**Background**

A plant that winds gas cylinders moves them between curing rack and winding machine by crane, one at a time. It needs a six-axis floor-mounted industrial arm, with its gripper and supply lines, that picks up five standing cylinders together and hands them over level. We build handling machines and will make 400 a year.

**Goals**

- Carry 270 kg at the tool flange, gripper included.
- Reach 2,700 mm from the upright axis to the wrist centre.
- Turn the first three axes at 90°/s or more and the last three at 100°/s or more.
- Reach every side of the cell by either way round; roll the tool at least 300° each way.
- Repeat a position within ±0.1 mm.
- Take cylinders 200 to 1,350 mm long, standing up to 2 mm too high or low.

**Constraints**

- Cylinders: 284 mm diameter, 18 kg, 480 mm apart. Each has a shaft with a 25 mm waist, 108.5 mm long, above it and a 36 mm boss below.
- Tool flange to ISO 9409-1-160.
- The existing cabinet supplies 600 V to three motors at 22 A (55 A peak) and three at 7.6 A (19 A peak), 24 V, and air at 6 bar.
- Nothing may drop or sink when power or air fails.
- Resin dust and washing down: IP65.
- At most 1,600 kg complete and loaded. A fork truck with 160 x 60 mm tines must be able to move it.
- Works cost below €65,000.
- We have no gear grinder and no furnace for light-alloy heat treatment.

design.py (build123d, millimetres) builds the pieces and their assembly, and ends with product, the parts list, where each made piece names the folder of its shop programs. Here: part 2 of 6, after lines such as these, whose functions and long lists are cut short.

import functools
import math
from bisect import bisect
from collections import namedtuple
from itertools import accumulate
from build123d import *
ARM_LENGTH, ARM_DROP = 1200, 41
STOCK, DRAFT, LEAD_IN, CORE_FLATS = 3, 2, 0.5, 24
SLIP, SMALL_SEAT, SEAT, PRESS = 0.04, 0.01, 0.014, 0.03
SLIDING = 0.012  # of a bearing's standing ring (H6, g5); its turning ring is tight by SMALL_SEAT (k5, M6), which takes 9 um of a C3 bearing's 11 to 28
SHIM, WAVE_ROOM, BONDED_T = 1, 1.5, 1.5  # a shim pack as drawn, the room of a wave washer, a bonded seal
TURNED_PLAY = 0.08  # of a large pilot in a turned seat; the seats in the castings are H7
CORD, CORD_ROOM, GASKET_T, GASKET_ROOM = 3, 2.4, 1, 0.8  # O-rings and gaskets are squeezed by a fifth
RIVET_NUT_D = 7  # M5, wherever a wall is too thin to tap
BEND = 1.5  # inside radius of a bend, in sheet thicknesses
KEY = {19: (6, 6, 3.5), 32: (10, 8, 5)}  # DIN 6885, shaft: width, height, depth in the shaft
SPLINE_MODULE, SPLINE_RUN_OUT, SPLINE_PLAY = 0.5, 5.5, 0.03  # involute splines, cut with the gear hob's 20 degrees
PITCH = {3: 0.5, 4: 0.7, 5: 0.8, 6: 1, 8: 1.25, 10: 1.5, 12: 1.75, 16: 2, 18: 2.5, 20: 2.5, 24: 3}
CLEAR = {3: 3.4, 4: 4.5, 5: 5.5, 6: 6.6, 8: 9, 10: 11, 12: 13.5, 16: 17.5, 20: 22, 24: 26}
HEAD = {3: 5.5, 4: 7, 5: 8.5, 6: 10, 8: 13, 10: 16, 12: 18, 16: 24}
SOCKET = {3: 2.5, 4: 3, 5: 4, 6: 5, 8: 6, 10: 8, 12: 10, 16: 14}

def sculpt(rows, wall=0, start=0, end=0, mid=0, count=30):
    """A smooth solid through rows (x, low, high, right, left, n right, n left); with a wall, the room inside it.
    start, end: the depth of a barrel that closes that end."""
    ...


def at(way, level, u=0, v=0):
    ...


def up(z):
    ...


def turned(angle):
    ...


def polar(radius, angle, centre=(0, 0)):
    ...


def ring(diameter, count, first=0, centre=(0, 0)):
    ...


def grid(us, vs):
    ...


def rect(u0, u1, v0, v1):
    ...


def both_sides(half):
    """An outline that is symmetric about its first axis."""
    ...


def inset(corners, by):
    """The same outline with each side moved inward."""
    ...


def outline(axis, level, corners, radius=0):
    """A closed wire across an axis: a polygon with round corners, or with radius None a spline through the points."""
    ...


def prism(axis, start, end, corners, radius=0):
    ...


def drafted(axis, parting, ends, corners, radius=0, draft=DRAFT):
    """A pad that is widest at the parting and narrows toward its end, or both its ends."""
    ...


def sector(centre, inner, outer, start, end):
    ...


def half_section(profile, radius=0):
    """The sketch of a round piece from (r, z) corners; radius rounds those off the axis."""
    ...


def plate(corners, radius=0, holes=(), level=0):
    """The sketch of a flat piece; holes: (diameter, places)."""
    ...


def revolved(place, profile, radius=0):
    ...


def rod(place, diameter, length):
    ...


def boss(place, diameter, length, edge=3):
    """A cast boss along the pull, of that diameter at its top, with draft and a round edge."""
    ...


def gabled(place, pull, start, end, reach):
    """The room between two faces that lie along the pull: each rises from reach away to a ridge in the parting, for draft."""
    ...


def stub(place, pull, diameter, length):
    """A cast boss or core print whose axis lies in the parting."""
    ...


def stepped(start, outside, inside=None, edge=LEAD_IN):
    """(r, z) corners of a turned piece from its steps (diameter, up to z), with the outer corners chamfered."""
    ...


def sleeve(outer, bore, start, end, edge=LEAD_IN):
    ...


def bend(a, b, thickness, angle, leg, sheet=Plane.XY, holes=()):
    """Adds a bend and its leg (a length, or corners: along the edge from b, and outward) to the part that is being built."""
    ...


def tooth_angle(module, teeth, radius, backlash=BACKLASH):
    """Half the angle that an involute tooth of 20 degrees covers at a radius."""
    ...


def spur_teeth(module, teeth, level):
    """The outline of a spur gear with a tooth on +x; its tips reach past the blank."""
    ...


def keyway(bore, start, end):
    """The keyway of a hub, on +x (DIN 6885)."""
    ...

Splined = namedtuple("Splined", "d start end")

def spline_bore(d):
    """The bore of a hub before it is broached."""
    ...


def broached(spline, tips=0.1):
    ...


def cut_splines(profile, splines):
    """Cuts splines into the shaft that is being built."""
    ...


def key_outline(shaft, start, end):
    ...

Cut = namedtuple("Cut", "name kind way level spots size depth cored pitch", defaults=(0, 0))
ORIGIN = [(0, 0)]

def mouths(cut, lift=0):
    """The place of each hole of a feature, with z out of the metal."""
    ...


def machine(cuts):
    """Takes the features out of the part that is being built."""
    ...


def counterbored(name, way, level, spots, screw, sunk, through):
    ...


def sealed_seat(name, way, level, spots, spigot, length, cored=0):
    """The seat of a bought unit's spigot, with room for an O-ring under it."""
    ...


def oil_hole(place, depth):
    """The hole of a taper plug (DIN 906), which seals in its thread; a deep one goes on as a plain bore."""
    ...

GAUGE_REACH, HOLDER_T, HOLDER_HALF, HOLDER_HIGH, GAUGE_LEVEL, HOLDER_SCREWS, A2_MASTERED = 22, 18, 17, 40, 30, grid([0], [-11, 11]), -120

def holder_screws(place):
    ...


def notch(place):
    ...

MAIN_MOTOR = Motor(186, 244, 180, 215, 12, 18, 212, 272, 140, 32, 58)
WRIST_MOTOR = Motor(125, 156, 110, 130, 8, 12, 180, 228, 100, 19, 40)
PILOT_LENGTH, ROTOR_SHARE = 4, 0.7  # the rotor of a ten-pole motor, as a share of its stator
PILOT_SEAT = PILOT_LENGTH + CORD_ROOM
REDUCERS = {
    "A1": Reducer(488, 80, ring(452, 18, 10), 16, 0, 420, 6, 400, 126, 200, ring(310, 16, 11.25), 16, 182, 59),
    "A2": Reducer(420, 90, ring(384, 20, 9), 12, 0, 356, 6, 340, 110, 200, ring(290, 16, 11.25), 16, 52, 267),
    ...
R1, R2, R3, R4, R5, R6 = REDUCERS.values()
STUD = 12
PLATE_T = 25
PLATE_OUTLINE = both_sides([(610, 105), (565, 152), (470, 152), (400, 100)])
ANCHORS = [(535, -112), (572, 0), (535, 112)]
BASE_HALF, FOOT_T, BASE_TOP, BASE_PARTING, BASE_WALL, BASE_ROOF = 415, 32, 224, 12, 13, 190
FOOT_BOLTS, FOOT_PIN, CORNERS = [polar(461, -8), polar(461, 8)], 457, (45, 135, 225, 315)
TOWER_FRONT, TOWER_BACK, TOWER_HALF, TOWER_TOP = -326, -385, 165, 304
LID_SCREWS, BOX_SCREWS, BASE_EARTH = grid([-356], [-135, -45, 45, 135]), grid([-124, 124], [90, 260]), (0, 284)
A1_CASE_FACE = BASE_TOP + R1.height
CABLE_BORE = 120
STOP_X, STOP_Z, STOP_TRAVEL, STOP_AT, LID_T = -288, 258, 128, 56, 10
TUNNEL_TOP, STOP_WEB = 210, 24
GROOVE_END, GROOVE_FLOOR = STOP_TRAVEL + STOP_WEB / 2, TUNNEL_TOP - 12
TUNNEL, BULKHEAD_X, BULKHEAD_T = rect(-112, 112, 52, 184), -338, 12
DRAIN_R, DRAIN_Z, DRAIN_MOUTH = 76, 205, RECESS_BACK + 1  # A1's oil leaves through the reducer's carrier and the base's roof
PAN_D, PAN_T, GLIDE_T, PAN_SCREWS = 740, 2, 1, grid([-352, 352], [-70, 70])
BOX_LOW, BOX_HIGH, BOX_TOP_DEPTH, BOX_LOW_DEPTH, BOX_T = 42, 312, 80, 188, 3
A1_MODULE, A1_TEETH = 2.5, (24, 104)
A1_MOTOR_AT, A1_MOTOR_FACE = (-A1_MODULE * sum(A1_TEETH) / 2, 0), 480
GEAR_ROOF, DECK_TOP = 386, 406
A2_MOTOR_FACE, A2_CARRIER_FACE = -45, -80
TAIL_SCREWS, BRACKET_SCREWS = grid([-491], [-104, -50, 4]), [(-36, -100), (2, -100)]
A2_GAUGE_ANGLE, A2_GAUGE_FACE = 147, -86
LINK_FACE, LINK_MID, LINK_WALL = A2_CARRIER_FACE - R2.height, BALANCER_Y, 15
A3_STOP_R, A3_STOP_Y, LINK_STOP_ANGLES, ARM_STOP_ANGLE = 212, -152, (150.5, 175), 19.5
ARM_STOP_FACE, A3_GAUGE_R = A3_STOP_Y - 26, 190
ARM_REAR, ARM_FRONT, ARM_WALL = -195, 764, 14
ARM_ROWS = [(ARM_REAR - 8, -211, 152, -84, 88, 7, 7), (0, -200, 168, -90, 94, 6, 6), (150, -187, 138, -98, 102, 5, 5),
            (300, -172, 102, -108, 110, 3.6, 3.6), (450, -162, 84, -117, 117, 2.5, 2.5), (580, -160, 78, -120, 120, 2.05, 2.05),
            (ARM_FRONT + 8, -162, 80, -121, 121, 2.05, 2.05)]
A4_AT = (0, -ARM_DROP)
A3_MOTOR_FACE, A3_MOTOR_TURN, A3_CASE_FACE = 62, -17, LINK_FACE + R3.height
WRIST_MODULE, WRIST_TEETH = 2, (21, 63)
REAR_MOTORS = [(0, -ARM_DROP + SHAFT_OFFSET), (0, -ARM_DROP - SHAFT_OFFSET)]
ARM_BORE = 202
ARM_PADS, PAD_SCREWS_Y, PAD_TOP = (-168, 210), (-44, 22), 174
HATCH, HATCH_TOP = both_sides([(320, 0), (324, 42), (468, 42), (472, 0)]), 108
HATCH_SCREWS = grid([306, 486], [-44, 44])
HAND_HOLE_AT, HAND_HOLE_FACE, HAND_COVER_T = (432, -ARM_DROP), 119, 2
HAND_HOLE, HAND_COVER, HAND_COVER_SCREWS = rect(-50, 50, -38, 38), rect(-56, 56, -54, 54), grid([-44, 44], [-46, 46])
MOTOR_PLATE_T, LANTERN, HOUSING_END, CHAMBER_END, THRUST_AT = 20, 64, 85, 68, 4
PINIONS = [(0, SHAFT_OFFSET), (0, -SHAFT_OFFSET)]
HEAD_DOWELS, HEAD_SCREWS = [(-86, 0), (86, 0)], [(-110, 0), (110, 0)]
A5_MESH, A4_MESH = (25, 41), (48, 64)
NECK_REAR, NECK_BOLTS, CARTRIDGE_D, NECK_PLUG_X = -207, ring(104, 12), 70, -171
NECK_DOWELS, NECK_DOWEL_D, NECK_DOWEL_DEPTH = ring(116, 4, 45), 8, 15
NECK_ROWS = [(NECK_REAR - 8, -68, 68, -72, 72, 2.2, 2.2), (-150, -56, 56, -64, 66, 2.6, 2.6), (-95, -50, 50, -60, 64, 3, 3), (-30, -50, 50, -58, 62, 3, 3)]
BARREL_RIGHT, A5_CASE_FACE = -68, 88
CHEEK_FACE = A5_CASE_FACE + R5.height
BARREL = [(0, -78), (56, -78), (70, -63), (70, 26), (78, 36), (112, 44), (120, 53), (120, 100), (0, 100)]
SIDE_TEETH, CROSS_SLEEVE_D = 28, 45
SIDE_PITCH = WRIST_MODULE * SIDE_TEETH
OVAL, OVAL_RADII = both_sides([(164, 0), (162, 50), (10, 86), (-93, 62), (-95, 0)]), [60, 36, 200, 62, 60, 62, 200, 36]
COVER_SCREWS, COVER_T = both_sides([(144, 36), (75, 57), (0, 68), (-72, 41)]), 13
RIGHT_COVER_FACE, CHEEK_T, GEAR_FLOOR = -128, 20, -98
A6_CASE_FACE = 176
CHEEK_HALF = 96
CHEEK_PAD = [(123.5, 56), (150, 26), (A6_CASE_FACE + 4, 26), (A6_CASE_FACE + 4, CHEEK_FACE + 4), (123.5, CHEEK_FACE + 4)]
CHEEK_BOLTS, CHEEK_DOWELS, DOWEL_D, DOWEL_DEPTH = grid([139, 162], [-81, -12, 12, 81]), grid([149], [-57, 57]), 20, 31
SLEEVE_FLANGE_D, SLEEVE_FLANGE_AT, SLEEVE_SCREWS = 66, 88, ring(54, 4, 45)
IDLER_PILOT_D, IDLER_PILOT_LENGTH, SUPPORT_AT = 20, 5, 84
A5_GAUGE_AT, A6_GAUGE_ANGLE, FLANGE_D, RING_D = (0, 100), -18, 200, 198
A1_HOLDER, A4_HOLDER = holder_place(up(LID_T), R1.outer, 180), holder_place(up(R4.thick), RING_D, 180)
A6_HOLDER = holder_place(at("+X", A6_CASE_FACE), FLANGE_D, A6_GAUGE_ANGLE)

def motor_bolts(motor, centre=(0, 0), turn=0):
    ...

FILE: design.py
@functools.cache
def forearm_skin():
    with BuildPart() as skin:
        add(sculpt(ARM_ROWS, count=20))
        add(gabled(at("+X", 0), "Y", ARM_REAR - 1.5, ARM_FRONT + 20, 126), mode=Mode.INTERSECT)
        add([rod(at("+X", ARM_FRONT + STOCK, *A4_AT), 300, 20),
             drafted("Y", 0, (-100, 100), rect(ARM_REAR - 20, ARM_REAR + 1, -ARM_DROP - 19.5, 19.5 - ARM_DROP), draft=-1.2)], mode=Mode.SUBTRACT)
        add([boss(at("-Y", 0), R3.outer - 4, -A3_CASE_FACE + STOCK),
             drafted("Y", 0, A3_STOP_Y - 26, sector((0, 0), 182, 244, -ARM_STOP_ANGLE - 0.7, ARM_STOP_ANGLE + 0.7), 8, draft=1.2),
             *(drafted("Y", 0, (-64, 64), rect(x - 22, x + 22, 90, PAD_TOP + STOCK + 2), 6) for x in ARM_PADS),
             drafted("Y", 0, (-62, 62), rect(288, 504, 30, HATCH_TOP + STOCK + 2), 6),
             Pos(HAND_HOLE_AT[0], 0, HAND_HOLE_AT[1]) * drafted("Y", 80, HAND_HOLE_FACE + STOCK, inset(HAND_COVER, -2), 10)])
        add(revolved(at("+Y", A3_MOTOR_FACE + STOCK), [(0, 0), (127, 0), (140, 50), (0, 50)]), mode=Mode.SUBTRACT)
    return skin.part


def forearm_openings():
    """The wrist's bore, the two motor bores and the hatch; each goes on outside as a core print."""
    return [stub(at("+X", 700, *A4_AT), "Y", ARM_BORE - 2 * STOCK, 140), *(stub(at("-X", -150, *spot), "Y", 84, 110) for spot in REAR_MOTORS),
            prism("Z", 20, 170, HATCH, 14) & prism("X", 300, 500, [(-80, 0), (80, 0), (80, 157), (0, 160), (-80, 157)])]


@functools.cache
def forearm_room():
    with BuildPart() as room:
        add(sculpt(ARM_ROWS, ARM_WALL, count=20))
        add(prism("X", ARM_REAR + 28, ARM_FRONT - 34, rect(-200, 200, -300, 300)), mode=Mode.INTERSECT)
        add([rod(at("+Y", A3_MOTOR_FACE - 32), 296, 100), rod(at("-Y", A3_CASE_FACE + 40), R3.outer + 4, 100)], mode=Mode.SUBTRACT)
        add(forearm_openings())
    return room.part


FOREARM_TOOLING = Cut("tooling holes", "drill", "-X", ARM_REAR, grid([-48, -27, -6, 15], [-ARM_DROP]), 9, 29)  # for the clamping screws
A3_SEAT_FLOOR = A3_CASE_FACE + R3.spigot_length + CORD_ROOM
A3_SEAL_D, A3_TRACK_D = 80, 60  # the input gear's teeth pass 4 inside the track, and a cone of 20 degrees lifts the lip onto it
FOREARM_CUTS = [
    Cut("A3 reducer face", "face", "-Y", A3_CASE_FACE, ORIGIN, R3.outer + 6, STOCK + 1),
    sealed_seat("A3 reducer pilot", "-Y", A3_CASE_FACE, ORIGIN, R3.spigot, R3.spigot_length),
    Cut("seal seat", "seat", "-Y", A3_SEAT_FLOOR, ORIGIN, A3_SEAL_D, 9),
    Cut("A3 shaft hole", "pocket", "-Y", A3_SEAT_FLOOR + 9, ORIGIN, A3_TRACK_D + 6, 24),
    Cut("A3 case bolts", "tap", "-Y", A3_CASE_FACE, R3.bolts, 12, 29),
    Cut("A3 motor face", "face", "+Y", A3_MOTOR_FACE, ORIGIN, 250, STOCK),
    sealed_seat("A3 motor pilot", "+Y", A3_MOTOR_FACE, ORIGIN, MAIN_MOTOR.pilot, PILOT_LENGTH),
    Cut("A3 motor hole", "pocket", "+Y", A3_MOTOR_FACE - PILOT_SEAT, ORIGIN, 70, 27),
    Cut("A3 motor screws", "tap", "+Y", A3_MOTOR_FACE, motor_bolts(MAIN_MOTOR, turn=A3_MOTOR_TURN), 12, 25),
    Cut("hand hole face", "face", "+Y", HAND_HOLE_FACE, [HAND_HOLE_AT], (inset(HAND_COVER, -3), 11), STOCK),
    Cut("hand hole", "pocket", "+Y", HAND_HOLE_FACE, [HAND_HOLE_AT], (HAND_HOLE, 14), 25),
    Cut("hand cover screws", "tap", "+Y", HAND_HOLE_FACE, [(HAND_HOLE_AT[0] + u, HAND_HOLE_AT[1] + v) for u, v in HAND_COVER_SCREWS], 4, 10),
    Cut("retractor pads", "face", "+Z", PAD_TOP, [(x, 0) for x in ARM_PADS], (rect(-26, 26, -70, 70), 0), 2 * STOCK),
    Cut("retractor screws", "tap", "+Z", PAD_TOP, grid(ARM_PADS, PAD_SCREWS_Y), 10, 22),
    Cut("hatch face", "face", "+Z", HATCH_TOP - GASKET_ROOM, ORIGIN, (rect(284, 512, -70, 70), 12), 6),
    Cut("hatch screws", "tap", "+Z", HATCH_TOP - GASKET_ROOM, HATCH_SCREWS, 8, 16),
    Cut("wrist face", "face", "+X", ARM_FRONT, [A4_AT], 250, STOCK, 190),
    Cut("wrist pilot", "seat", "+X", ARM_FRONT, [A4_AT], ARM_BORE, 35, 190),
    Cut("wrist bolts", "tap", "+X", ARM_FRONT, [(u, v - ARM_DROP) for u, v in R4.bolts], 10, 24),
    Cut("motor faces", "face", "-X", ARM_REAR, [(0, side * 110 - ARM_DROP) for side in (1, -1)], (rect(-104, 104, -92, 92), 12), 5),
    Cut("motor pilots", "seat", "-X", ARM_REAR, REAR_MOTORS, WRIST_MOTOR.pilot, 5, 80),
    Cut("rear motor screws", "tap", "-X", ARM_REAR, [bolt for spot in REAR_MOTORS for bolt in motor_bolts(WRIST_MOTOR, spot)], 8, 20),
    notch(at("-Y", ARM_STOP_FACE, A3_GAUGE_R, 0)),
]
FOREARM_CUTS += [Cut("buffer", "tap", Rot(0, -side * ARM_STOP_ANGLE, 0) * at("+Z" if side > 0 else "-Z", 0, A3_STOP_R, A3_STOP_Y), 0, ORIGIN, 10, 16)
                 for side in (1, -1)]


def make_forearm():
    with BuildPart() as arm:
        add(forearm_skin())
        add(forearm_room(), mode=Mode.SUBTRACT)
        machine([*FOREARM_CUTS, FOREARM_TOOLING])
    return arm.part


def motor_plate_skin():
    """The wrist's rear wall, with the lantern that carries the sixth motor inside the forearm"""
    with BuildPart() as skin:
        revolve(half_section([(0, -8), (104, -8), (104.5, -STOCK), (122, -STOCK), (123, MOTOR_PLATE_T + STOCK), (0, MOTOR_PLATE_T + STOCK)]), Axis.Z)
        add(drafted("Z", -5, -LANTERN - STOCK, rect(-64, 64, -64, 64), 14))
        add(boss(at("+Z", -LANTERN - STOCK), 70, 56, 6), mode=Mode.SUBTRACT)
    return skin.part


MOTOR_PLATE = stepped(-LANTERN, [(190, -8), (ARM_BORE - SLIP, 0), (R4.outer, MOTOR_PLATE_T)],
                      [(WRIST_MOTOR.pilot + TURNED_PLAY, 5 - LANTERN), (30, -8), (22, THRUST_AT - 3), (20, THRUST_AT), (28 - 2 * SMALL_SEAT, THRUST_AT + 8),
                       (37 + SLIDING, MOTOR_PLATE_T)])
MOTOR_PLATE_CUTS = [
    Cut("pinion bearings", "seat", "+Z", MOTOR_PLATE_T, PINIONS, 32 + SLIDING, 7),
    Cut("pinion seals", "seat", "+Z", MOTOR_PLATE_T - 7, PINIONS, 28, 22),
    Cut("wrist bolts", "drill", "+Z", MOTOR_PLATE_T, R4.bolts, CLEAR[10], MOTOR_PLATE_T),
    Cut("dowels", "ream", "+Z", MOTOR_PLATE_T, HEAD_DOWELS, 8, 11),
    *counterbored("housing screws", "-Z", 0, HEAD_SCREWS, 6, 8, MOTOR_PLATE_T),
    Cut("motor screws", "tap", "-Z", -LANTERN, motor_bolts(WRIST_MOTOR), 8, 20),
]


def make_motor_plate():
    with BuildPart() as wall:
        add(motor_plate_skin())
        revolve(half_section(MOTOR_PLATE), Axis.Z, mode=Mode.INTERSECT)
        machine(MOTOR_PLATE_CUTS)
    return wall.part


@functools.cache
def neck_skin():
    with BuildPart() as skin:
        add(sculpt(NECK_ROWS, count=10))
        add(gabled(at("+X", 0), "Z", NECK_REAR - 2, 0, 80), mode=Mode.INTERSECT)
        add(revolved(at("+Y", 0), BARREL, 4) & gabled(at("+Y", 0), "Z", BARREL_RIGHT - 1, A5_CASE_FACE + 2, 124))
    return skin.part


def neck_openings():
    return [stub(at("-X", -100), "Z", CARTRIDGE_D - 2 * STOCK, 160), stub(at("+Y", A5_CASE_FACE - R5.spigot_length + 1), "Z", R5.spigot - 2 * STOCK, 80)]


def neck_room():
    with BuildPart() as room:
        add(revolved(at("-X", -28), [(0, 0), (38, 0), (38, 100), (31, 112), (0, 112)]))
        add(revolved(at("+Y", -33), [(0, 0), (52, 0), (52, 100), (0, 100)], 6))
        add(prism("Y", -8, 8, rect(NECK_PLUG_X - 7, -120, -43, 43), 6))
        add(neck_openings())
    return room.part


NECK_TOOLING = Cut("tooling holes", "drill", "+Y", A5_CASE_FACE, [R5.bolts[k] for k in (0, 5, 14)], 6.75, 52)  # for the clamping screws
NECK_CUTS = [
    Cut("A5 reducer face", "face", "+Y", A5_CASE_FACE, ORIGIN, 244, 5, 170),
    sealed_seat("A5 reducer seat", "+Y", A5_CASE_FACE, ORIGIN, R5.spigot, R5.spigot_length, 100),
    NECK_TOOLING,
    Cut("A5 case bolts", "tap", "+Y", A5_CASE_FACE, R5.bolts, 8, 20),
    Cut("barrel face", "face", "-Y", BARREL_RIGHT, ORIGIN, 142, 5),
    Cut("cross sleeve seat", "seat", "-Y", BARREL_RIGHT, ORIGIN, CROSS_SLEEVE_D, 37),
    Cut("rear face", "face", "-X", NECK_REAR, ORIGIN, 152, 5, 60),
    Cut("cartridge seat", "seat", "-X", NECK_REAR, ORIGIN, CARTRIDGE_D, 78, 60),
    Cut("neck bolts", "tap", "-X", NECK_REAR, NECK_BOLTS, 12, 19),
    Cut("neck dowels", "ream", "-X", NECK_REAR, NECK_DOWELS, NECK_DOWEL_D, NECK_DOWEL_DEPTH),
    *oil_hole(at("+Z", 61.5, NECK_PLUG_X, 0), 22),
    *oil_hole(at("-Z", -61.5, NECK_PLUG_X, 0), 22),
]


def make_neck():
    with BuildPart() as neck:
        add(neck_skin())
        add(neck_room(), mode=Mode.SUBTRACT)
        machine(NECK_CUTS)
    return neck.part


@functools.cache
def swing_skin():
    with BuildPart() as skin:
        add(prism("Y", -70, -140, OVAL, OVAL_RADII))
        add(gabled(at("+Y", 0), "Z", RIGHT_COVER_FACE - 2, -77, 85), mode=Mode.INTERSECT)
        drum = revolved(at("+X", 0), [(0, 118), (65, 118), (R6.outer / 2, 152), (R6.outer / 2, 190), (0, 190)], 3)
        add(drum & gabled(at("+X", 0), "Z", 127, A6_CASE_FACE + 2, 106))
        add(revolved(at("+Y", -112, 2 * SIDE_PITCH, 0), [(0, 0), (35, 0), (35, 148), (0, 148)], 27))
        add(drafted("Z", 0, (-CHEEK_HALF, CHEEK_HALF), CHEEK_PAD, 4, draft=1.2))
    return skin.part


GEAR_CHAMBER = [(-44, -46), (146, -33), (146, 33), (-44, 46)]


def swing_openings():
    """The gear chamber and the reducer's seat; each goes on outside as a core print."""
    return [prism("Y", -90, -190, inset(GEAR_CHAMBER, STOCK), 29) & gabled(at("+Y", 0), "Z", -175, GEAR_FLOOR - STOCK - 1, 46),
            stub(at("+X", A6_CASE_FACE - R6.spigot_length + 2), "Z", R6.spigot - 2 * STOCK, 75)]


def swing_room():
    with BuildPart() as room:
        add([*swing_openings(), rod(at("+X", 94), 44, 58), rod(at("-Y", 0, 2 * SIDE_PITCH + 2, 0), 34, 110)])
    return room.part

SWING_CUTS = [
    Cut("cover face", "face", "-Y", RIGHT_COVER_FACE, ORIGIN, (rect(-100, 168, -84, 84), 0), 5),
    Cut("gear chamber", "pocket", "-Y", RIGHT_COVER_FACE, ORIGIN, (GEAR_CHAMBER, 32), GEAR_FLOOR - RIGHT_COVER_FACE),
    Cut("support bearing", "seat", "-Y", GEAR_FLOOR, ORIGIN, 75 - 1.5 * PRESS, -GEAR_FLOOR - SUPPORT_AT),
    Cut("support seal", "seat", "-Y", -SUPPORT_AT, ORIGIN, 68, 10),
    Cut("sleeve flange", "pocket", "-Y", GEAR_FLOOR, [(2 * SIDE_PITCH, 0)], SLEEVE_FLANGE_D + 0.6, -GEAR_FLOOR - SLEEVE_FLANGE_AT),
    Cut("cross sleeve seat", "seat", "-Y", -SLEEVE_FLANGE_AT, [(2 * SIDE_PITCH, 0)], CROSS_SLEEVE_D, 76),
    *(Cut("sleeve screws", "tap", at("-Y", -SLEEVE_FLANGE_AT, 2 * SIDE_PITCH + u, v), 0, ORIGIN, 4, 10) for u, v in SLEEVE_SCREWS),
    Cut("idler pin", "seat", "-Y", GEAR_FLOOR, [(SIDE_PITCH, 0)], IDLER_PILOT_D, IDLER_PILOT_LENGTH),
    Cut("idler pin screw", "tap", "-Y", GEAR_FLOOR + IDLER_PILOT_LENGTH, [(SIDE_PITCH, 0)], 6, 13),
    Cut("cover screws", "tap", "-Y", RIGHT_COVER_FACE, COVER_SCREWS, 6, 16),
    Cut("A6 reducer face", "face", "+X", A6_CASE_FACE, ORIGIN, (rect(-105, 128, -105, 105), 0), 5),
    sealed_seat("A6 reducer seat", "+X", A6_CASE_FACE, ORIGIN, R6.spigot, R6.spigot_length),
    Cut("bevel chamber", "sink", "+X", A6_CASE_FACE - R6.spigot_length - 2, ORIGIN, 50, 42),  # it leaves 8 of the boss's wall, and the core 6.5
    Cut("A6 case bolts", "tap", "+X", A6_CASE_FACE, R6.bolts, 8, 18),
    Cut("cheek face", "face", "+Y", CHEEK_FACE, ORIGIN, (rect(120, 182, -100, 100), 0), 5),
    Cut("cheek bolts", "tap", "+Y", CHEEK_FACE, CHEEK_BOLTS, 12, 26),
    Cut("cheek dowels", "ream", "+Y", CHEEK_FACE, CHEEK_DOWELS, DOWEL_D, DOWEL_DEPTH),
    *holder_screws(A6_HOLDER),
    # To fill and drain the spur gears' chamber, and that of the mitre gears and the reducer
    *(cut for way, side in (("+Z", 1), ("-Z", -1)) for cut in (*oil_hole(at(way, side * 80.6, 37, -113), 42), *oil_hole(at(way, side * 35, 2 * SIDE_PITCH, 0), 13))),
]


def make_swing_housing():
    with BuildPart() as housing:
        add(swing_skin())
        add(swing_room(), mode=Mode.SUBTRACT)
        machine(SWING_CUTS)
    return housing.part


def side_cover_skin():
    with BuildPart() as skin:
        add(Solid.make_loft([outline("Z", z, inset(OVAL, by), [r - by for r in OVAL_RADII])
                             for z, by in ((-2, -0.1), (6, 0.4), (9.5, 2), (12, 5.5), (COVER_T, 11))], ruled=True))
    return skin.part


COVER_CUTS = [Cut("joint face", "face", "-Z", 0, ORIGIN, (rect(-100, 168, -84, 84), 0), 2),
              Cut("screws", "drill", "-Z", 0, COVER_SCREWS, CLEAR[6], COVER_T),
              Cut("screw heads", "spot", "+Z", 7, COVER_SCREWS, 12, 7)]


def make_side_cover():
    with BuildPart() as cover:
        add(side_cover_skin())
        machine(COVER_CUTS)
    return cover.part


RDC_HALF, RDC_HIGH, RDC_WALL, BOARD_LEVEL = (100, 84), 50, 6, 16
RDC_LID_SCREWS, RDC_MOUNTS = grid([-93, 93], [-77, 77]), [(-60, 50), (60, 50), (0, -30)]
BOARD_OUTLINE, BOARD_SCREWS = rect(-84, 84, -68, 24), grid([-78, 0, 78], [-62]) + grid([-60, 60], [2])
GLANDS, GLAND_LEVEL = [24 * k for k in range(-3, 4)], 22


def resolver_box_skin():
    x, y = RDC_HALF
    return drafted("Z", RDC_HIGH + 2, 0, rect(-x - 2, x + 2, -y - 2, y + 4), 9)


def resolver_box_room():
    """It goes on outside as a core print."""
    x, y = RDC_HALF
    inside = [(x - RDC_WALL, y - 22), (x - 16, y - 13), (x - 17, y - RDC_WALL)]
    with BuildPart() as room:
        add(drafted("Z", RDC_HIGH + 2, (RDC_WALL + 1, RDC_HIGH + 30), both_sides(inside + [(-u, v) for u, v in inside[::-1]]), 3))
        add([boss(Pos(*spot, 2), 10, BOARD_LEVEL, 0) for spot in BOARD_SCREWS], mode=Mode.SUBTRACT)
    return room.part


RDC_CUTS = [
    Cut("rim", "face", "+Z", RDC_HIGH, ORIGIN, (rect(-104, 104, -90, 90), 0), 2),
    Cut("board bosses", "spot", "+Z", BOARD_LEVEL, BOARD_SCREWS, 12, 3),
    Cut("board screws", "tap", "+Z", BOARD_LEVEL, BOARD_SCREWS, 4, 8),
    Cut("lid screws", "tap", "+Z", RDC_HIGH, RDC_LID_SCREWS, 5, 12),
    Cut("mounting screw heads", "spot", "+Z", RDC_WALL - 1, RDC_MOUNTS, 13, 3),
    Cut("mounting screws", "drill", "+Z", RDC_WALL - 1, RDC_MOUNTS, CLEAR[6], RDC_WALL - 1),
    Cut("gland face", "face", "+Y", RDC_HALF[1], ORIGIN, (rect(-106, 106, -4, 56), 0), 5),
    Cut("glands", "nut", "+Y", RDC_HALF[1], grid(GLANDS, [GLAND_LEVEL]), 16, 9, 0, 1.5),
]


def make_resolver_box():
    with BuildPart() as box:
        add(resolver_box_skin())
        add(resolver_box_room(), mode=Mode.SUBTRACT)
        machine(RDC_CUTS)
    return box.part


# ================================================================ bought parts
def turned_part(profile, cuts=(), splines=()):
    """A turned piece with its splines and its drilled and milled features."""
    with BuildPart() as piece:
        revolve(half_section(profile), Axis.Z)
        if splines:
            cut_splines(profile, splines)
        machine(cuts)
    return piece.part


def hexagon(across, start, end):
    return prism("Z", start, end, ring(across / math.cos(math.radians(30)), 6))


def male(d, length, pitch=0, start=0):
    return {"male": True, "d": d, "pitch": pitch or PITCH[d], "from": [0, 0, start], "to": [0, 0, start - length]}


def female(d, depth, places, pitch=0):
    return [{"male": False, "d": d, "pitch": pitch or PITCH[d], "from": list(place.position), "to": list((place * Pos(0, 0, -depth)).position)}
            for place in places]


def tapped(cuts):
    return [thread for cut in cuts if cut.kind in ("tap", "nut") for thread in female(cut.size, cut.depth, mouths(cut), cut.pitch)]


@functools.cache
def make_cap_screw(d, length):
    with BuildPart() as screw:
        revolve(half_section([(0, -length), (d / 2, -length), (d / 2, 0), (HEAD[d] / 2, 0), (HEAD[d] / 2, 0.9 * d), (HEAD[d] / 2 - 0.1 * d, d), (0, d)]), Axis.Z)
        add(hexagon(SOCKET[d], 0.45 * d, d), mode=Mode.SUBTRACT)
    return screw.part


def make_hexagon_part(across, high, d=0, length=0, bore=0):
    """A hexagon bolt, plug or nut."""
    with BuildPart() as part:
        add(hexagon(across, 0, high))
        if d:
            Cylinder(d / 2, length, align=(Align.CENTER, Align.CENTER, Align.MAX))
        if bore:
            Hole(bore / 2)
    return part.part


BEARINGS = {"6001": (12, 28, 8), "6002": (15, 32, 9), "6006": (30, 55, 13), "6804": (20, 32, 7), "6805": (25, 37, 7), "NU1009": (45, 75, 16),
            "22210": (50, 90, 23), "GE35": (35, 55, 25)}
BEARING_NAMES = {**{code: "deep groove ball bearing {}x{}x{}, clearance C3".format(*size) for code, size in BEARINGS.items()},
                 "22210": "spherical roller bearing 22210, with grease groove", "NU1009": "cylindrical roller bearing NU1009",
                 "GE35": "spherical plain bearing GE35 UK-2RS, PTFE-lined and sealed"}
GE35_OUTER_WIDTH = 20


@functools.cache
def make_bearing_ring(code, inner):
    bore, outer, width = BEARINGS[code]
    back = (width - GE35_OUTER_WIDTH) / 2 * (code == "GE35" and not inner)
    race = [(bore + share * (outer - bore) + SEAT * (not inner), to) for share, to in ((0.32, 0.3 * width), (0.7, 0.7 * width), (0.32, width - back))]
    return turned_part(stepped(0, race, [(bore, width)], 0) if inner else stepped(back, [(outer, width - back)], race, 0))


def make_wave_washer(outer=31.4, bore=26.5, thickness=0.3, waves=3):
    """It presses a 32 mm bearing's outer ring with 80 N, and is drawn 0.2 higher than its room."""
    rise = (WAVE_ROOM + 0.2 - thickness) / 2
    rims = [Edge.make_spline([Vector(*polar(d / 2, angle), rise * (1 - math.cos(math.radians(waves * angle)))) for angle in range(0, 360, 10)], periodic=True)
            for d in (bore, outer)]
    with BuildPart() as washer:
        add(Solid.extrude(Face.make_surface_from_curves(*rims), (0, 0, thickness)))
    return washer.part


def make_circlip(outer, bore, thickness):
    """Its lugs are left out"""
    with BuildPart() as clip:
        revolve(half_section(sleeve(outer, bore, 0, thickness, 0)), Axis.Z)
        extrude(plate(rect(0, outer, -bore / 12, bore / 12)), thickness, mode=Mode.SUBTRACT)
    return clip.part


@functools.cache
def make_ring(outer, bore, width):
    """A bush or washer."""
    return turned_part(sleeve(outer, bore, 0, width, 0))


def make_seal(outer, shaft, width):
    """A lip seal as it is before fitting: the shaft presses its lip back by an eighth of the section."""
    return turned_part(stepped(0, [(outer, width)], [(shaft, 0.3 * width), (shaft - (outer - shaft) / 7, 0.7 * width), (shaft, width)], 0))


def make_o_ring(bore, cord):
    with BuildPart() as seal:
        Torus((bore + cord) / 2, cord / 2)
    return seal.part


@functools.cache
def make_key(shaft, length):
    with BuildPart() as key:
        add(prism("X", 0, KEY[shaft][1], *key_outline(shaft, 0, length)))
    return key.part


def key_on(shaft, start, length):
    return Pos(shaft / 2 - KEY[shaft][2], 0, start) * make_key(shaft, length)


# ---------------------------------------------------------------- servo motors: flange face at z = 0, shaft toward -z
def motor_sockets(motor, swivel):
    """The mouths of the angled power and resolver sockets; swivel 0 looks to the motor's rear."""
    side, levels = motor.cap_square / 2 + (26 if motor is MAIN_MOTOR else 20), (motor.body + 14, motor.cap - (14 if motor is MAIN_MOTOR else 7))
    spots = grid([0], levels) if swivel else grid([-14, 14], levels[:1])
    return [Pos(side, y, z) * Rot(swivel, 0, 0) * Pos(0, 0, 20) for y, z in spots]


def motor_inside(motor):
    """Bore, journal and bearing diameters, and where the stator, the brake and the rear wall end."""
    return motor.square - 26, motor.shaft + 6, 2 * motor.shaft + 8, motor.body - 58, motor.body - 18, motor.body


@functools.cache
def make_motor(motor, swivel):
    half, (bore, journal, bearing, _, brake_end, wall_end) = motor.square / 2, motor_inside(motor)
    slim, cap = half - 3, motor.cap_square / 2
    with BuildPart() as case:
        for start, end, size in ((0, motor.flange + 8, half), (motor.flange + 8, motor.body - 60, slim), (motor.body - 60, motor.body, half)):
            extrude(plate(rect(-size, size, -size, size), level=start), end - start)
        add(rod(Pos(), motor.corner, motor.body), mode=Mode.INTERSECT)
        for turn in (45, 135, 225, 315):
            relief = prism("Z", motor.flange, motor.body, rect(motor.circle / 2 - HEAD[motor.screw] / 2 - 3, motor.square, -half, half))
            add(relief.rotate(Axis.Z, turn), mode=Mode.SUBTRACT)
        add(drafted("Z", motor.body, motor.cap, both_sides([(cap, 0.55 * cap), (0.55 * cap, cap), (-0.55 * cap, cap), (-cap, 0.55 * cap)]), 6))
        add(boss(Pos(0, 0, motor.cap), motor.shaft + 6, motor.flange, 4))
        add([Pos(*spot, motor.cap - 1) * make_cap_screw(4, 4) for spot in ring(1.8 * cap, 4, 45)])
        add(rod(Pos(0, 0, -PILOT_LENGTH), motor.pilot - SLIP, PILOT_LENGTH))
        for mouth, d in zip(motor_sockets(motor, swivel), (26, 20)):
            x, y, z = (mouth * Pos(0, 0, -20)).position
            add([rod(mouth * Pos(0, 0, -30), d, 30), prism("X", cap - 6, x, rect(y - 7, y + 7, z - 6, z + 6))])
        with Locations(*motor_bolts(motor)):
            Hole(CLEAR[motor.screw] / 2)
        room = [(journal + 1, 4), (bearing, 20), (bore, brake_end), (bearing, wall_end - 2), (journal + 1, wall_end + 4), (60, motor.cap - 8)]
        revolve(half_section(stepped(-PILOT_LENGTH, room, edge=0)), Axis.Z, mode=Mode.SUBTRACT)
    return case.part


ROTOR_CUTS = [Cut("gear screw", "tap", "-Z", -MAIN_MOTOR.shaft_length, ORIGIN, 12, 28)]


@functools.cache
def make_motor_rotor(motor):
    bore, journal, _, stator_end, _, wall_end = motor_inside(motor)
    with BuildPart() as rotor:
        revolve(half_section(stepped(-motor.shaft_length, [(motor.shaft - SLIP / 2, -8), (journal - SLIP, 34), (ROTOR_SHARE * bore, stator_end - 14),
                                                           (journal - SLIP, wall_end + 4), (16, wall_end + 30)])), Axis.Z)
        add(key_on(motor.shaft, 4 - motor.shaft_length, motor.shaft_length - 16))
        machine(ROTOR_CUTS * (motor is MAIN_MOTOR))
    return rotor.part


@functools.cache
def make_motor_insert(motor, which):
    bore, journal, bearing, stator_end, brake_end, wall_end = motor_inside(motor)
    gap = ROTOR_SHARE * bore + 2
    return turned_part({"stator": stepped(22, [(bore - 12, 34), (bore, stator_end - 14), (bore - 12, stator_end - 2)],
                                          [(gap + 8, 34), (gap, stator_end - 14), (gap + 8, stator_end - 2)], 0),
                        "brake": sleeve(bore, journal + 1, stator_end + 4, brake_end, 0),
                        "resolver": sleeve(60, 17, wall_end + 4, wall_end + 28, 0),
                        "bearing": sleeve(bearing, journal, 0, 16, 0)}[which])


# ---------------------------------------------------------------- cycloidal reducers
GEAR_GRIP, A1_WHEEL_SCREWS = 70, ring(152, 8)
A1_INPUT_CUTS = [Cut("wheel screws", "tap", "-Z", -4, A1_WHEEL_SCREWS, 8, 18)]
CASE_CUTS = {"A1": [notch(at("-X", -R1.outer / 2, 0, A1_CASE_FACE - TOWER_TOP - LID_T - GAUGE_LEVEL))],
             "A2": [notch(turned(-A2_GAUGE_ANGLE - A2_MASTERED) * at("+X", R2.outer / 2, 0, A2_GAUGE_FACE - GAUGE_LEVEL - LINK_FACE))],
             "A4": [Cut("housing screws", "tap", "-Z", 0, HEAD_SCREWS, 6, 16), *holder_screws(A4_HOLDER)],
             "A5": [notch(Pos(*A5_GAUGE_AT, R5.thick))]}
A4_SPLINE, A4_HUB_END = Splined(39, A4_MESH[0], A4_MESH[0] + 10), 74


def carrier_cuts(reducer):
    return [Cut("bolts", "tap", "+Z", reducer.height, reducer.out_bolts, reducer.out_screw, 2 * reducer.out_screw + 2)] * (reducer is not R4)


def input_collar(reducer, play=0):
    """The steps of the bearing that locates an input gear which no motor shaft carries."""
    d = reducer.bore - 0.1 + 2 * play
    return [(d, 4 - play), (d + 10, 12 + play)] * (reducer not in (R2, R3))


def reducer_rings(reducer):
    """Where the two main bearings and the lip seal begin, the bearings' width and their half height."""
    width, half = (18, 7) if reducer.thick > 50 else (12, 6)
    top = reducer.thick - 2
    return 3 - reducer.spigot_length * (reducer.thick < 50), top - 11 - width, top - 8, width, half


def make_reducer_case(axis):
    reducer = REDUCERS[axis]
    near, far, seal, width, half = reducer_rings(reducer)
    bore, race = reducer.carrier + 1, reducer.carrier + 2 * half
    with BuildPart() as case:
        shield = [(bore, -0.5), (reducer.bore + 0.5, 0.5)] * (reducer in (R1, R2, R3))
        inside = [*shield, (bore, near), (race, near + width), (bore, far), (race, far + width), (bore, seal), (race + 2, reducer.thick)]
        revolve(half_section(stepped(-reducer.spigot_length, [(reducer.spigot - SLIP, 0), (reducer.outer, reducer.thick)], inside, 0)), Axis.Z)
        chamfer(case.edges().filter_by(GeomType.CIRCLE).group_by(Axis.Z)[-1].sort_by(SortBy.RADIUS)[-1], 1)
        with Locations(*reducer.bolts):
            Hole(CLEAR[reducer.screw] / 2)
        if reducer.sunk:
            machine([Cut("heads", "sink", "+Z", reducer.thick, reducer.bolts, HEAD[reducer.screw] + 1, reducer.sunk)])
        else:
            deep, wide = {"A1": (17, 19), "A2": (9, 14), "A3": (9, 9)}[axis]
            pocket = prism("X", reducer.outer / 2 - deep, reducer.outer, rect(-wide, wide, reducer.thick - 38, reducer.thick + 9), 6)
            add([pocket.rotate(Axis.Z, 360 * k / len(reducer.bolts)) for k in range(len(reducer.bolts))], mode=Mode.SUBTRACT)
        machine(CASE_CUTS.get(axis))
    return case.part


def make_reducer_carrier(reducer):
    near, far, _, width, half = reducer_rings(reducer)
    d, race = reducer.carrier, reducer.carrier - 2 * half
    outside = [(d, near), (race, near + width), (d, far), (race, far + width), (d, reducer.height)]
    outside += [(reducer.pilot - SLIP, reducer.height + PILOT_LENGTH)] * bool(reducer.pilot)
    end = outside[-1][1]
    inside = input_collar(reducer, 0.05) + ([(reducer.bore, 81), (CABLE_BORE + 3, end)] if reducer is R1 else [(reducer.bore, end)])
    with BuildPart() as carrier:
        revolve(half_section(stepped(near - 2, outside, inside, 0)), Axis.Z)
        if reducer is R4:
            machine(counterbored("bolts", "-Z", 1, reducer.out_bolts, reducer.out_screw, 10, reducer.height))
        else:
            machine(carrier_cuts(reducer))
        if reducer is R1:
            with Locations((DRAIN_R, 0)):
                Hole(5)
        if reducer in (R5, R6):
            add(rod(Pos(0, 0, end - 6), reducer.bore + 2, 6))
    return carrier.part


def make_main_bearing(reducer):
    *_, width, half = reducer_rings(reducer)
    return make_ring(reducer.carrier + 2 * half, reducer.carrier - 2 * half + SLIP, width)


@functools.cache
def make_reducer_input(axis):
    """The input gear; its teeth, which drive the cranks, are left out"""
    a2_mouth, a3_mouth, a6_apex = A2_MOTOR_FACE - LINK_FACE - 8, A3_CASE_FACE - A3_MOTOR_FACE + 8, 2 * SIDE_PITCH - A6_CASE_FACE
    a3_track = [(24, -38), (A3_TRACK_D / 2, -26), (A3_TRACK_D / 2, -9), (A3_TRACK_D / 2 - 2.5, -2), (24, -2)]
    profile = {"A1": stepped(-4, [*input_collar(R1), (R1.bore - 0.1, 80)], [(CABLE_BORE + 4, 80)]),
               "A2": stepped(1, [(R2.bore - 0.1, 50), (50, a2_mouth)], [(20, a2_mouth - 50 - GEAR_GRIP), (13, a2_mouth - 51), (32, a2_mouth)]),
               "A3": stepped(a3_mouth, [(50, 30), (R3.bore - 0.1, 88)], [(32, a3_mouth + 51), (13, a3_mouth + 50 + GEAR_GRIP), (20, 88)]),
               "A4": stepped(A4_MESH[0] - HOUSING_END, [(A4_SPLINE.d, A4_SPLINE.end + SPLINE_RUN_OUT - HOUSING_END), (40, A4_HUB_END - HOUSING_END),
                                                        *input_collar(R4), (R4.bore - 0.1, 80)], [(TUBE_D + 2, 80)]),
               "A5": stepped(A5_MITRE.front - A5_CASE_FACE, [(A5_MITRE.bore, A5_MITRE.back + SHIM - A5_CASE_FACE), *input_collar(R5), (R5.bore - 0.1, 30)]),
               "A6": stepped(a6_apex + A6_MITRE.front, [(A6_MITRE.bore, a6_apex + A6_MITRE.back + SHIM), *input_collar(R6), (R6.bore - 0.1, 30)])}[axis]
    start = profile[0][1]
    with BuildPart() as gear:
        revolve(half_section(profile), Axis.Z)
        if axis == "A3":
            revolve(half_section(a3_track), Axis.Z)
        if axis == "A1":
            machine(A1_INPUT_CUTS)
        elif axis in ("A2", "A3"):
            add(keyway(32, a2_mouth - 50, a2_mouth) if axis == "A2" else keyway(32, a3_mouth, a3_mouth + 50), mode=Mode.SUBTRACT)
        else:
            d, low, high = {"A4": A4_SPLINE, "A5": mitre_spline(A5_MITRE), "A6": mitre_spline(A6_MITRE)}[axis]
            cut_splines(profile, [Splined(d, start, start + high - low)])
    return gear.part


# ---------------------------------------------------------------- ground mitre gears: apex at the origin, body toward +z
Mitre = namedtuple("Mitre", "teeth width bore hub front back")
A5_MITRE, A6_MITRE = Mitre(32, 9, 30, 37, 30, 52), Mitre(20, 8, 15, 20, 15, 30)


def mitre_spline(mitre, shim=SHIM):
    """The spline of its shaft; the gear is pressed onto the tips of the teeth, against a shim pack. The fitter gauges the seat from the cone's apex
    and picks the pack, 0.5 to 1.5 thick, for the mounting distance on the gear; he then checks the contact, and a backlash of 0.08 to 0.12."""
    return Splined(mitre.bore, mitre.front, mitre.back + shim / 2 - SPLINE_RUN_OUT)


@functools.cache
def make_mitre_gear(mitre):
    cone, virtual = WRIST_MODULE * mitre.teeth / math.sqrt(2), mitre.teeth * math.sqrt(2)
    toe, root, tip = 1 - mitre.width / cone, -1.25 * WRIST_MODULE, WRIST_MODULE

    def heel(height, share=1):
        return share * (cone + height) / math.sqrt(2), share * (cone - height) / math.sqrt(2)

    def gap(share):
        flank = [(heel(h, share), 180 / mitre.teeth - tooth_angle(WRIST_MODULE, virtual, cone + h) * math.sqrt(2)) for h in (root, -1, 0.6, tip + 0.3)]
        return Wire.make_polygon([(*polar(r, side * angle), z) for side in (1, -1) for (r, z), angle in flank[::side]])

    rim, inner, bore = heel(root - 2), heel(root - 0.5, toe), spline_bore(mitre.bore) / 2
    with BuildPart() as gear:
        revolve(half_section([(bore, mitre.front), (inner[0] - 0.5, mitre.front), inner, heel(tip, toe), heel(tip), rim, (rim[0] - 5, mitre.back - 2),
                              (mitre.hub / 2, mitre.back - 2), (mitre.hub / 2, mitre.back), (bore, mitre.back)]), Axis.Z)
        space = Solid.make_loft([gap(toe - 0.04), gap(1.04)], ruled=True)
        add([space.rotate(Axis.Z, 360 * (k + 0.5) / mitre.teeth) for k in range(mitre.teeth)], mode=Mode.SUBTRACT)
        add(broached(Splined(mitre.bore, mitre.front - 1, mitre.back), -SEAT), mode=Mode.SUBTRACT)
    return gear.part


# ---------------------------------------------------------------- fittings
EARTH_COLLAR = 6


def make_buffer(d, length, stud):
    with BuildPart() as buffer:
        Cylinder(d / 2, length, align=(Align.CENTER, Align.CENTER, Align.MIN))
        fillet(buffer.edges().sort_by(Axis.Z)[-1], 9)
        Cylinder(5, stud, align=(Align.CENTER, Align.CENTER, Align.MAX))
    return buffer.part


def make_lifting_ring():
    """A swivel load ring, M16, with its link laid over toward +y."""
    with BuildPart() as eye:
        revolve(half_section(stepped(-24, [(16, 0), (44, 32)], edge=2)), Axis.Z)
        add(hexagon(24, 32, 42))
        path = outline("Z", 0, rect(-25, 25, 0, 82), 18)
        link = Solid.sweep(Face(Wire.make_circle(7, Plane(path @ 0, z_dir=path % 0))), path)
        add(Pos(0, 20, 20) * Rot(-14, 0, 0) * link)
    return eye.part


@functools.cache
def make_hose_clamp(bore, height):
    """A hinged conduit holder on an M10 stud; the hose runs along x."""
    with BuildPart() as clamp:
        revolve(half_section(stepped(-STUD, [(10, 0), (26, height - bore / 2)], edge=0)), Axis.Z)
        add(revolved(at("+X", 0, 0, height), [(0, -17), (bore / 2 + 8, -17), (bore / 2 + 8, 17), (0, 17)], 3))
        add(revolved(at("+X", 0, 0, height), [(0, -18), (bore / 2 + 4, -18), (bore / 2, -8), (bore / 2, 8), (bore / 2 + 4, 18), (0, 18)]), mode=Mode.SUBTRACT)
    return clamp.part


def make_bulkhead(d, sheet):
    """A round through-socket with its nut; it stands 22 out of each side of the sheet."""
    with BuildPart() as socket:
        revolve(half_section(stepped(-sheet - 22, [(d, 0), (d + 8, 5), (d, 22)])), Axis.Z)
    return socket.part


AIR_COUPLING, COUPLING_THREAD = 84, 12


def make_air_coupling():
    """Its valve and its passage are left out"""
    with BuildPart() as coupling:
        revolve(half_section(stepped(-AIR_COUPLING, [(19, -62), (27, -36), (24, 0)])), Axis.Z)
        Hole(10, COUPLING_THREAD)
    return coupling.part


def make_set_screw(d, length):
    with BuildPart() as screw:
        revolve(half_section(stepped(-length, [(d, 0)])), Axis.Z)
        add(hexagon(d / 2, -0.4 * d, 0), mode=Mode.SUBTRACT)
    return screw.part


def make_dowel(d, length):
    return turned_part(stepped(0, [(d, length)]))


def make_oil_plug():
    """Its taper is left out"""
    with BuildPart() as plug:
        revolve(half_section(stepped(-8, [(16, 2)])), Axis.Z)
        add(hexagon(8, -3, 2), mode=Mode.SUBTRACT)
    return plug.part


def make_grease_nipple():
    with BuildPart() as nipple:
        revolve(half_section(stepped(-5.5, [(8, 0), (4.5, 6), (6.5, 10)])), Axis.Z)
        add(hexagon(9, 0, 3))
    return nipple.part


def make_gauge_cartridge():
    """Its spring holds the pin 2 mm off the next link until the gauge is screwed on."""
    return turned_part(stepped(2 - GAUGE_REACH, [(3, -16), (8, 0), (14, 6), (12, 22)]))


def make_anchor():
    """A resin anchor with its nut and washer; what lies in the floor is left out"""
    with BuildPart() as anchor:
        revolve(half_section(stepped(-PLATE_T, [(20, 0), (50, 6), (20, 34)])), Axis.Z)
        add(hexagon(30, 6, 24))
    return anchor.part


def make_earth_stud():
    """An earthing bolt M8; a cable lug lies between its collar and its nut."""
    with BuildPart() as stud:
        revolve(half_section(stepped(-16, [(8, 18)])), Axis.Z)
        add([hexagon(13, 0, EARTH_COLLAR), hexagon(13, EARTH_COLLAR + 2, EARTH_COLLAR + 8.5)])
    return stud.part


def make_rivet_nut():
    """A flush blind rivet nut M5; the bulge that forms behind the wall is left out"""
    return turned_part(stepped(-11, [(RIVET_NUT_D, 0)], [(5, -4), (5.6, 0)], 0))


def make_gland():
    with BuildPart() as gland:
        revolve(half_section(stepped(-8, [(16, 5.5), (20, 25)], edge=1)), Axis.Z)
        add(hexagon(19, 0, 3.5))
        Hole(3.5)
    return gland.part


def make_motor_connector():
    """A heavy-duty bulkhead housing with its insert and locking lever."""
    with BuildPart() as housing:
        extrude(plate(rect(-72, 72, -28, 28), 5, [(CLEAR[5], MOTOR_CONNECTOR_SCREWS)]), 5)
        extrude(plate(rect(-56, 56, -21, 21), 5, level=-12), 44)
        extrude(plate(rect(-52, 52, -17, 17), 3, level=14), 18, mode=Mode.SUBTRACT)
        add(prism("X", -48, 48, [(20, 14), (34, 24), (34, 38), (30, 38), (30, 27), (20, 21)]))
    return housing.part


# ================================================================ base: floor plates, stop, connector box
FLOOR_PLATE_CUTS = [Cut("base bolts", "nut", "+Z", PLATE_T, FOOT_BOLTS, 24, PLATE_T), Cut("locating pin", "ream", "+Z", PLATE_T, [(FOOT_PIN, 0)], 20, PLATE_T + 2)]


def make_floor_plate(cuts=FLOOR_PLATE_CUTS):
    with BuildPart() as floor_plate:
        extrude(plate(PLATE_OUTLINE, 25, [(26, ANCHORS)]), PLATE_T)
        machine(cuts)
    return floor_plate.part


TONGUE = (20, 36)
LID_CUTS = [cut._replace(kind="nut", depth=LID_T) for cut in holder_screws(A1_HOLDER)]
HOLDER_CUTS = [Cut("screws", "drill", "+Z", HOLDER_HIGH, HOLDER_SCREWS, CLEAR[5], HOLDER_HIGH + 1), Cut("gauge", "nut", "+X", HOLDER_T / 2, [(0, GAUGE_LEVEL)], 8, HOLDER_T)]


def make_gauge_holder(cuts=HOLDER_CUTS):
    """It is screwed on before the robot is calibrated, and never loosened."""
    with BuildPart() as holder:
        extrude(plate(rect(-HOLDER_T / 2, HOLDER_T / 2, -HOLDER_HALF, HOLDER_HALF), 3), HOLDER_HIGH)
        machine(cuts)
    return holder.part


def make_tower_lid(cuts=LID_CUTS):
    reach = STOP_TRAVEL + TONGUE[1] / 2
    with BuildPart() as lid:
        extrude(plate(rect(TOWER_BACK, -247, -TOWER_HALF, TOWER_HALF), 12, [(CLEAR[12], LID_SCREWS)]), LID_T)
        extrude(plate(rect(STOP_X - TONGUE[0] / 2 - 0.2, STOP_X + TONGUE[0] / 2 + 0.2, -reach, reach)), LID_T, mode=Mode.SUBTRACT)
        machine(cuts)
    return lid.part


STOP_HALF, STOP_SCREWS, STOP_LOW, STOP_TOP = TONGUE[1] / 2, [-9, 9], GROOVE_FLOOR + 1 - TOWER_TOP, LID_T + 0.2
STOP_OUTLINE = [(30, STOP_TOP), (-30, STOP_TOP), (-30, -64), (-15, -87), (-15, STOP_LOW), (5, STOP_LOW), (5, -88), (30, -64)]
STOP_CUTS = [*(Cut("web", "pocket", way, level, ORIGIN, (rect(-44, 44, STOP_LOW - 14, -12), 11), STOP_HALF - STOP_WEB / 2) for way, level in (("+Z", STOP_HALF), ("-Z", -STOP_HALF))),
             Cut("buffers", "nut", "-Z", -STOP_WEB / 2, [(0, STOP_Z - TOWER_TOP)], 10, STOP_WEB), Cut("cap screws", "tap", "+Y", STOP_TOP, grid([0], STOP_SCREWS), 8, 13),
             Cut("shoulders", "pocket", "+Y", STOP_TOP, [(side * 26, 0) for side in (1, -1)], (rect(-16, 16, -32, 32), 9), STOP_TOP + 0.1)]


def make_trailing_stop(cuts=STOP_CUTS):
    """The column's lug pushes it along the lid's slot, which lets the first axis turn more than once round.
    Its tongues in the lid and in the base meet their ends together at 186 degrees, and share the blow, which bends its web with 660 MPa."""
    with BuildPart() as stop:
        extrude(plate(STOP_OUTLINE, [3, 3, 11, 11, 2, 2, 11, 11], level=-STOP_HALF), TONGUE[1])
        machine(cuts)
    return stop.part


def make_stop_cap():
    with BuildPart() as cap:
        extrude(plate(rect(-20, 20, -24, 24), 5, [(CLEAR[8], grid([0], STOP_SCREWS))]), 6)
    return cap.part


# The buffer's 150 kN bend the lug's neck with 350 MPa, and shear its outer bolts with 56 of their 115 kN
LUG_T, LUG_NECK_T, LUG_HEAD_D, LUG_HEAD_AT, LUG_BOLTS = 25, 36, 50, 292, R1.bolts[:2] + R1.bolts[-2:]
LUG_FOOT, LUG_RADII = both_sides([(264, 19), (238, 74), (200, 142), (169, 120), (203, 48)]), [4, 60, 12, 12, 150, 150, 12, 12, 60, 4]
LUG_CUTS = [Cut("seat", "face", "-Z", 0, ORIGIN, (rect(150, R1.outer / 2 + 3, -160, 160), 11), STOCK + 3),
            Cut("bolts", "drill", "-Z", 0, LUG_BOLTS, CLEAR[16], LUG_T + 2), Cut("bolt heads", "spot", "+Z", LUG_T, LUG_BOLTS, 28, 3)]


def stop_lug_skin():
    middle, half = LUG_T / 2, LUG_HEAD_D / 2
    head = at("+Y", 0, LUG_HEAD_AT, middle)
    with BuildPart() as skin:
        add(drafted("Z", middle, (-STOCK, LUG_T + 1.5), LUG_FOOT, LUG_RADII))
        add(drafted("Z", middle, (middle - LUG_NECK_T / 2, middle + LUG_NECK_T / 2), rect(238, LUG_HEAD_AT, 0.5 - half, half - 0.5), 6))
        add(revolved(head, [(0, -half - 1), (half, -half - 1), (half, half + 1), (0, half + 1)], 7) & gabled(head, "Z", -half, half, half + 2))
    return skin.part


def make_stop_lug():
    with BuildPart() as lug:
        add(stop_lug_skin())
        machine(LUG_CUTS)
    return lug.part


BOX_HALF, BOX_SLOPE, RIM_T, RIM_WIDTH = TOWER_HALF - BOX_T, math.degrees(math.atan2(BOX_LOW_DEPTH - BOX_TOP_DEPTH, BOX_HIGH - BOX_LOW)), 6, 22
PANEL_HALF = math.hypot(BOX_LOW_DEPTH - BOX_TOP_DEPTH, BOX_HIGH - BOX_LOW) / 2
PANEL_OUTLINE = rect(-TOWER_HALF, TOWER_HALF, -PANEL_HALF, PANEL_HALF)
RIM = Pos(0, (BOX_LOW + BOX_HIGH) / 2, (BOX_LOW_DEPTH + BOX_TOP_DEPTH) / 2) * Rot(-BOX_SLOPE, 0, 0)
PANEL = RIM * up(RIM_T + GASKET_ROOM)
PANEL_SCREWS = grid([-153, 153], [-133, -44, 44, 133]) + grid([-51, 51], [-133, 133])
RIM_CUTS = [Cut("panel screws", "nut", "+Z", RIM_T, PANEL_SCREWS, 5, RIM_T)]
MOTOR_CONNECTOR_AT, MOTOR_CONNECTOR_SCREWS, PANEL_EARTH = (0, 10), grid([-65, 65], [-16, 16]), (-100, 95)
PANEL_SOCKETS = {"data": (-105, 15), "air": (105, 15), "tool power": (-48, -55), "tool bus": (48, -55), "tool signals": (0, -55)}

PANEL_CUTS = [Cut("connector screws", "drill", "+Z", BOX_T, [(u, v + MOTOR_CONNECTOR_AT[1]) for u, v in MOTOR_CONNECTOR_SCREWS], RIVET_NUT_D, BOX_T + 1)]


def make_connector_box():
    """Back, roof and floor; the sides and the rim are welded on all round. Its back is set on the tower with sealant: x across, y up, z to the rear."""
    corner = BOX_T * (1 + BEND)
    low, high = BOX_LOW + corner, BOX_HIGH - corner
    with BuildPart() as box:
        extrude(plate(rect(-BOX_HALF, BOX_HALF, low, high), holes=[(CLEAR[8], BOX_SCREWS), (20, [BASE_EARTH])]), BOX_T)
        extrude(plate(rect(-108, 108, 62, 186), 20), BOX_T, mode=Mode.SUBTRACT)
        bend((BOX_HALF, high), (-BOX_HALF, high), BOX_T, 90, BOX_TOP_DEPTH - corner)
        bend((-BOX_HALF, low), (BOX_HALF, low), BOX_T, 90, BOX_LOW_DEPTH - corner - BOX_T * math.tan(math.radians(BOX_SLOPE)))
    return box.part


def make_box_side():
    with BuildPart() as side:
        extrude(plate([(BOX_LOW, 0), (BOX_HIGH, 0), (BOX_HIGH, BOX_TOP_DEPTH), (BOX_LOW, BOX_LOW_DEPTH)]), BOX_T)
    return side.part


def make_box_rim(cuts=RIM_CUTS):
    with BuildPart() as rim:
        extrude(plate(PANEL_OUTLINE, 3), RIM_T)
        extrude(plate(inset(PANEL_OUTLINE, RIM_WIDTH), 8), RIM_T, mode=Mode.SUBTRACT)
        machine(cuts)
    return rim.part


def make_panel_gasket():
    with BuildPart() as gasket:
        extrude(plate(PANEL_OUTLINE, 3, [(CLEAR[5], PANEL_SCREWS)]), GASKET_T)
        extrude(plate(inset(PANEL_OUTLINE, RIM_WIDTH), 8), GASKET_T, mode=Mode.SUBTRACT)
    return gasket.part


BULKHEAD_Z, TRUNK_Z = sum(z for _, z in TUNNEL) / 4, 143
BULKHEAD_OUTLINE, BULKHEAD_R, BULKHEAD_HOLE = inset([(y, z - BULKHEAD_Z) for y, z in TUNNEL], -0.5), 20.5, (54, [(0, TRUNK_Z - BULKHEAD_Z)])


def make_cable_pan(thickness=PAN_T):
    """Closes the base from below"""
    with BuildPart() as pan:
        Cylinder(PAN_D / 2, thickness, align=(Align.CENTER, Align.CENTER, Align.MIN))
        with Locations(*PAN_SCREWS):
            Hole(CLEAR[6] / 2)
    return pan.part


def make_glide_sheet():
    """Lines the pan; the harness's loop glides on it"""
    return make_cable_pan(GLIDE_T)


def make_tunnel_seal():
    """Closes the base's cable way round the conduit, behind the connector box"""
    with BuildPart() as seal:
        extrude(plate(BULKHEAD_OUTLINE, BULKHEAD_R, [BULKHEAD_HOLE]), BULKHEAD_T)
    return seal.part


def make_connector_panel(cuts=PANEL_CUTS):
    with BuildPart() as panel:
        extrude(plate(PANEL_OUTLINE, 3, [(CLEAR[5], PANEL_SCREWS), (CLEAR[8], [PANEL_EARTH])]), BOX_T)
        extrude(plate(rect(-57, 57, MOTOR_CONNECTOR_AT[1] - 22, MOTOR_CONNECTOR_AT[1] + 22), 4), BOX_T, mode=Mode.SUBTRACT)
        machine(cuts)
    return panel.part


PANEL_CUTS += [Cut("sockets", "nut", "+Z", BOX_T, list(PANEL_SOCKETS.values()), 20, BOX_T, 0, 1)]

# ================================================================ first axis and column fittings
# It is pressed into the base up to its collar, in a seat that is ground in one setting with the reducer's pilot
CABLE_TUBE = stepped(BASE_ROOF - 2, [(CABLE_BORE + 2 * PRESS, BASE_TOP - PILOT_SEAT), (CABLE_BORE + 6, BASE_TOP - PILOT_SEAT + 2), (CABLE_BORE - SLIP, DECK_TOP + 8)],
                     [(CABLE_BORE - 12, DECK_TOP + 8)], 1.5)
LINER_BORE, LINER_ROUND = 90, 7
LINER_FOOT, LINER_SEAT, LINER_TOP, LINER_R = BASE_ROOF - 12, DECK_TOP + 8, DECK_TOP + 16, CABLE_BORE / 2 - 6
TUBE_LINER = [(LINER_R - 0.3, LINER_FOOT), (LINER_R - 0.3, LINER_SEAT - 44), (LINER_R + 0.05, LINER_SEAT - 40), (LINER_R + 0.05, LINER_SEAT), (LINER_R + 4.5, LINER_SEAT),
              (LINER_R + 4.5, LINER_TOP), (LINER_BORE / 2, LINER_TOP), (LINER_BORE / 2, LINER_FOOT)]
A1_MESH = (A1_CASE_FACE + 4, A1_CASE_FACE + 28)
A1_WHEEL = stepped(A1_MESH[0] - 3, [(200, A1_MESH[0]), (A1_MODULE * (A1_TEETH[1] + 2), A1_MESH[1])], [(R1.bore - 0.06, A1_MESH[0]), (CABLE_BORE + 6, A1_MESH[1])])
A1_WHEEL_CUTS = counterbored("screws", "+Z", A1_MESH[1], A1_WHEEL_SCREWS, 8, 9, 24)
A1_PINION_TOP, A1_PINION_FLOOR = A1_MOTOR_FACE - 8, A1_MESH[0] + 16
A1_PINION = stepped(A1_MESH[0] - 1, [(A1_MODULE * (A1_TEETH[0] + 2), A1_MESH[1] + 1), (50, A1_PINION_TOP)],
                    [(41, A1_PINION_FLOOR), (32, A1_PINION_TOP)])


def make_cable_tube():
    with BuildPart() as tube:
        revolve(half_section(CABLE_TUBE), Axis.Z)
    return tube.part


def make_tube_liner():
    """Keeps the harness off the steel tube, and leads it in and out over round mouths"""
    with BuildPart() as liner:
        revolve(half_section(TUBE_LINER), Axis.Z)
        fillet(liner.edges().filter_by(GeomType.CIRCLE).group_by(SortBy.RADIUS)[0], LINER_ROUND)
    return liner.part


def cut_teeth(module, teeth, start, end):
    """Cuts the gaps of a spur gear into the blank that is being built."""
    rim = Face(Wire.make_circle(module * (teeth + 4) / 2, Plane.XY.offset(start)), [spur_teeth(module, teeth, start)])
    add(Solid.extrude(rim, (0, 0, end - start)), mode=Mode.SUBTRACT)


def make_a1_wheel():
    with BuildPart() as wheel:
        revolve(half_section(A1_WHEEL), Axis.Z)
        machine(A1_WHEEL_CUTS)
        cut_teeth(A1_MODULE, A1_TEETH[1], *A1_MESH)
    return wheel.part


def make_a1_pinion():
    with BuildPart() as pinion:
        revolve(half_section(A1_PINION), Axis.Z)
        cut_teeth(A1_MODULE, A1_TEETH[0], A1_MESH[0] - 1, A1_MESH[1] + 1)
        add(keyway(32, A1_MESH[0] - 1, A1_PINION_TOP), mode=Mode.SUBTRACT)
    return pinion.part


BRACKET_T, COLUMN_CLAMP_Z = 6, 600
CABLE_BRACKET_FACE = -80 + BRACKET_T * (1 + BEND)
CABLE_BRACKET_CUTS = [Cut("clamp", "nut", at("+Y", CABLE_BRACKET_FACE, 0, COLUMN_CLAMP_Z - A1_MOTOR_FACE), 0, ORIGIN, 10, BRACKET_T)]


def make_cable_bracket(cuts=CABLE_BRACKET_CUTS):
    """Holds the harness over the first axis"""
    with BuildPart() as bracket:
        extrude(plate(rect(-52, 18, -116, -80), holes=[(CLEAR[12], BRACKET_SCREWS)]), BRACKET_T)
        bend((18, -80), (-52, -80), BRACKET_T, 90, [(0, 0), (70, 0), (70, 122), (34, 122), (0, 30)])
        machine(cuts)
    return bracket.part
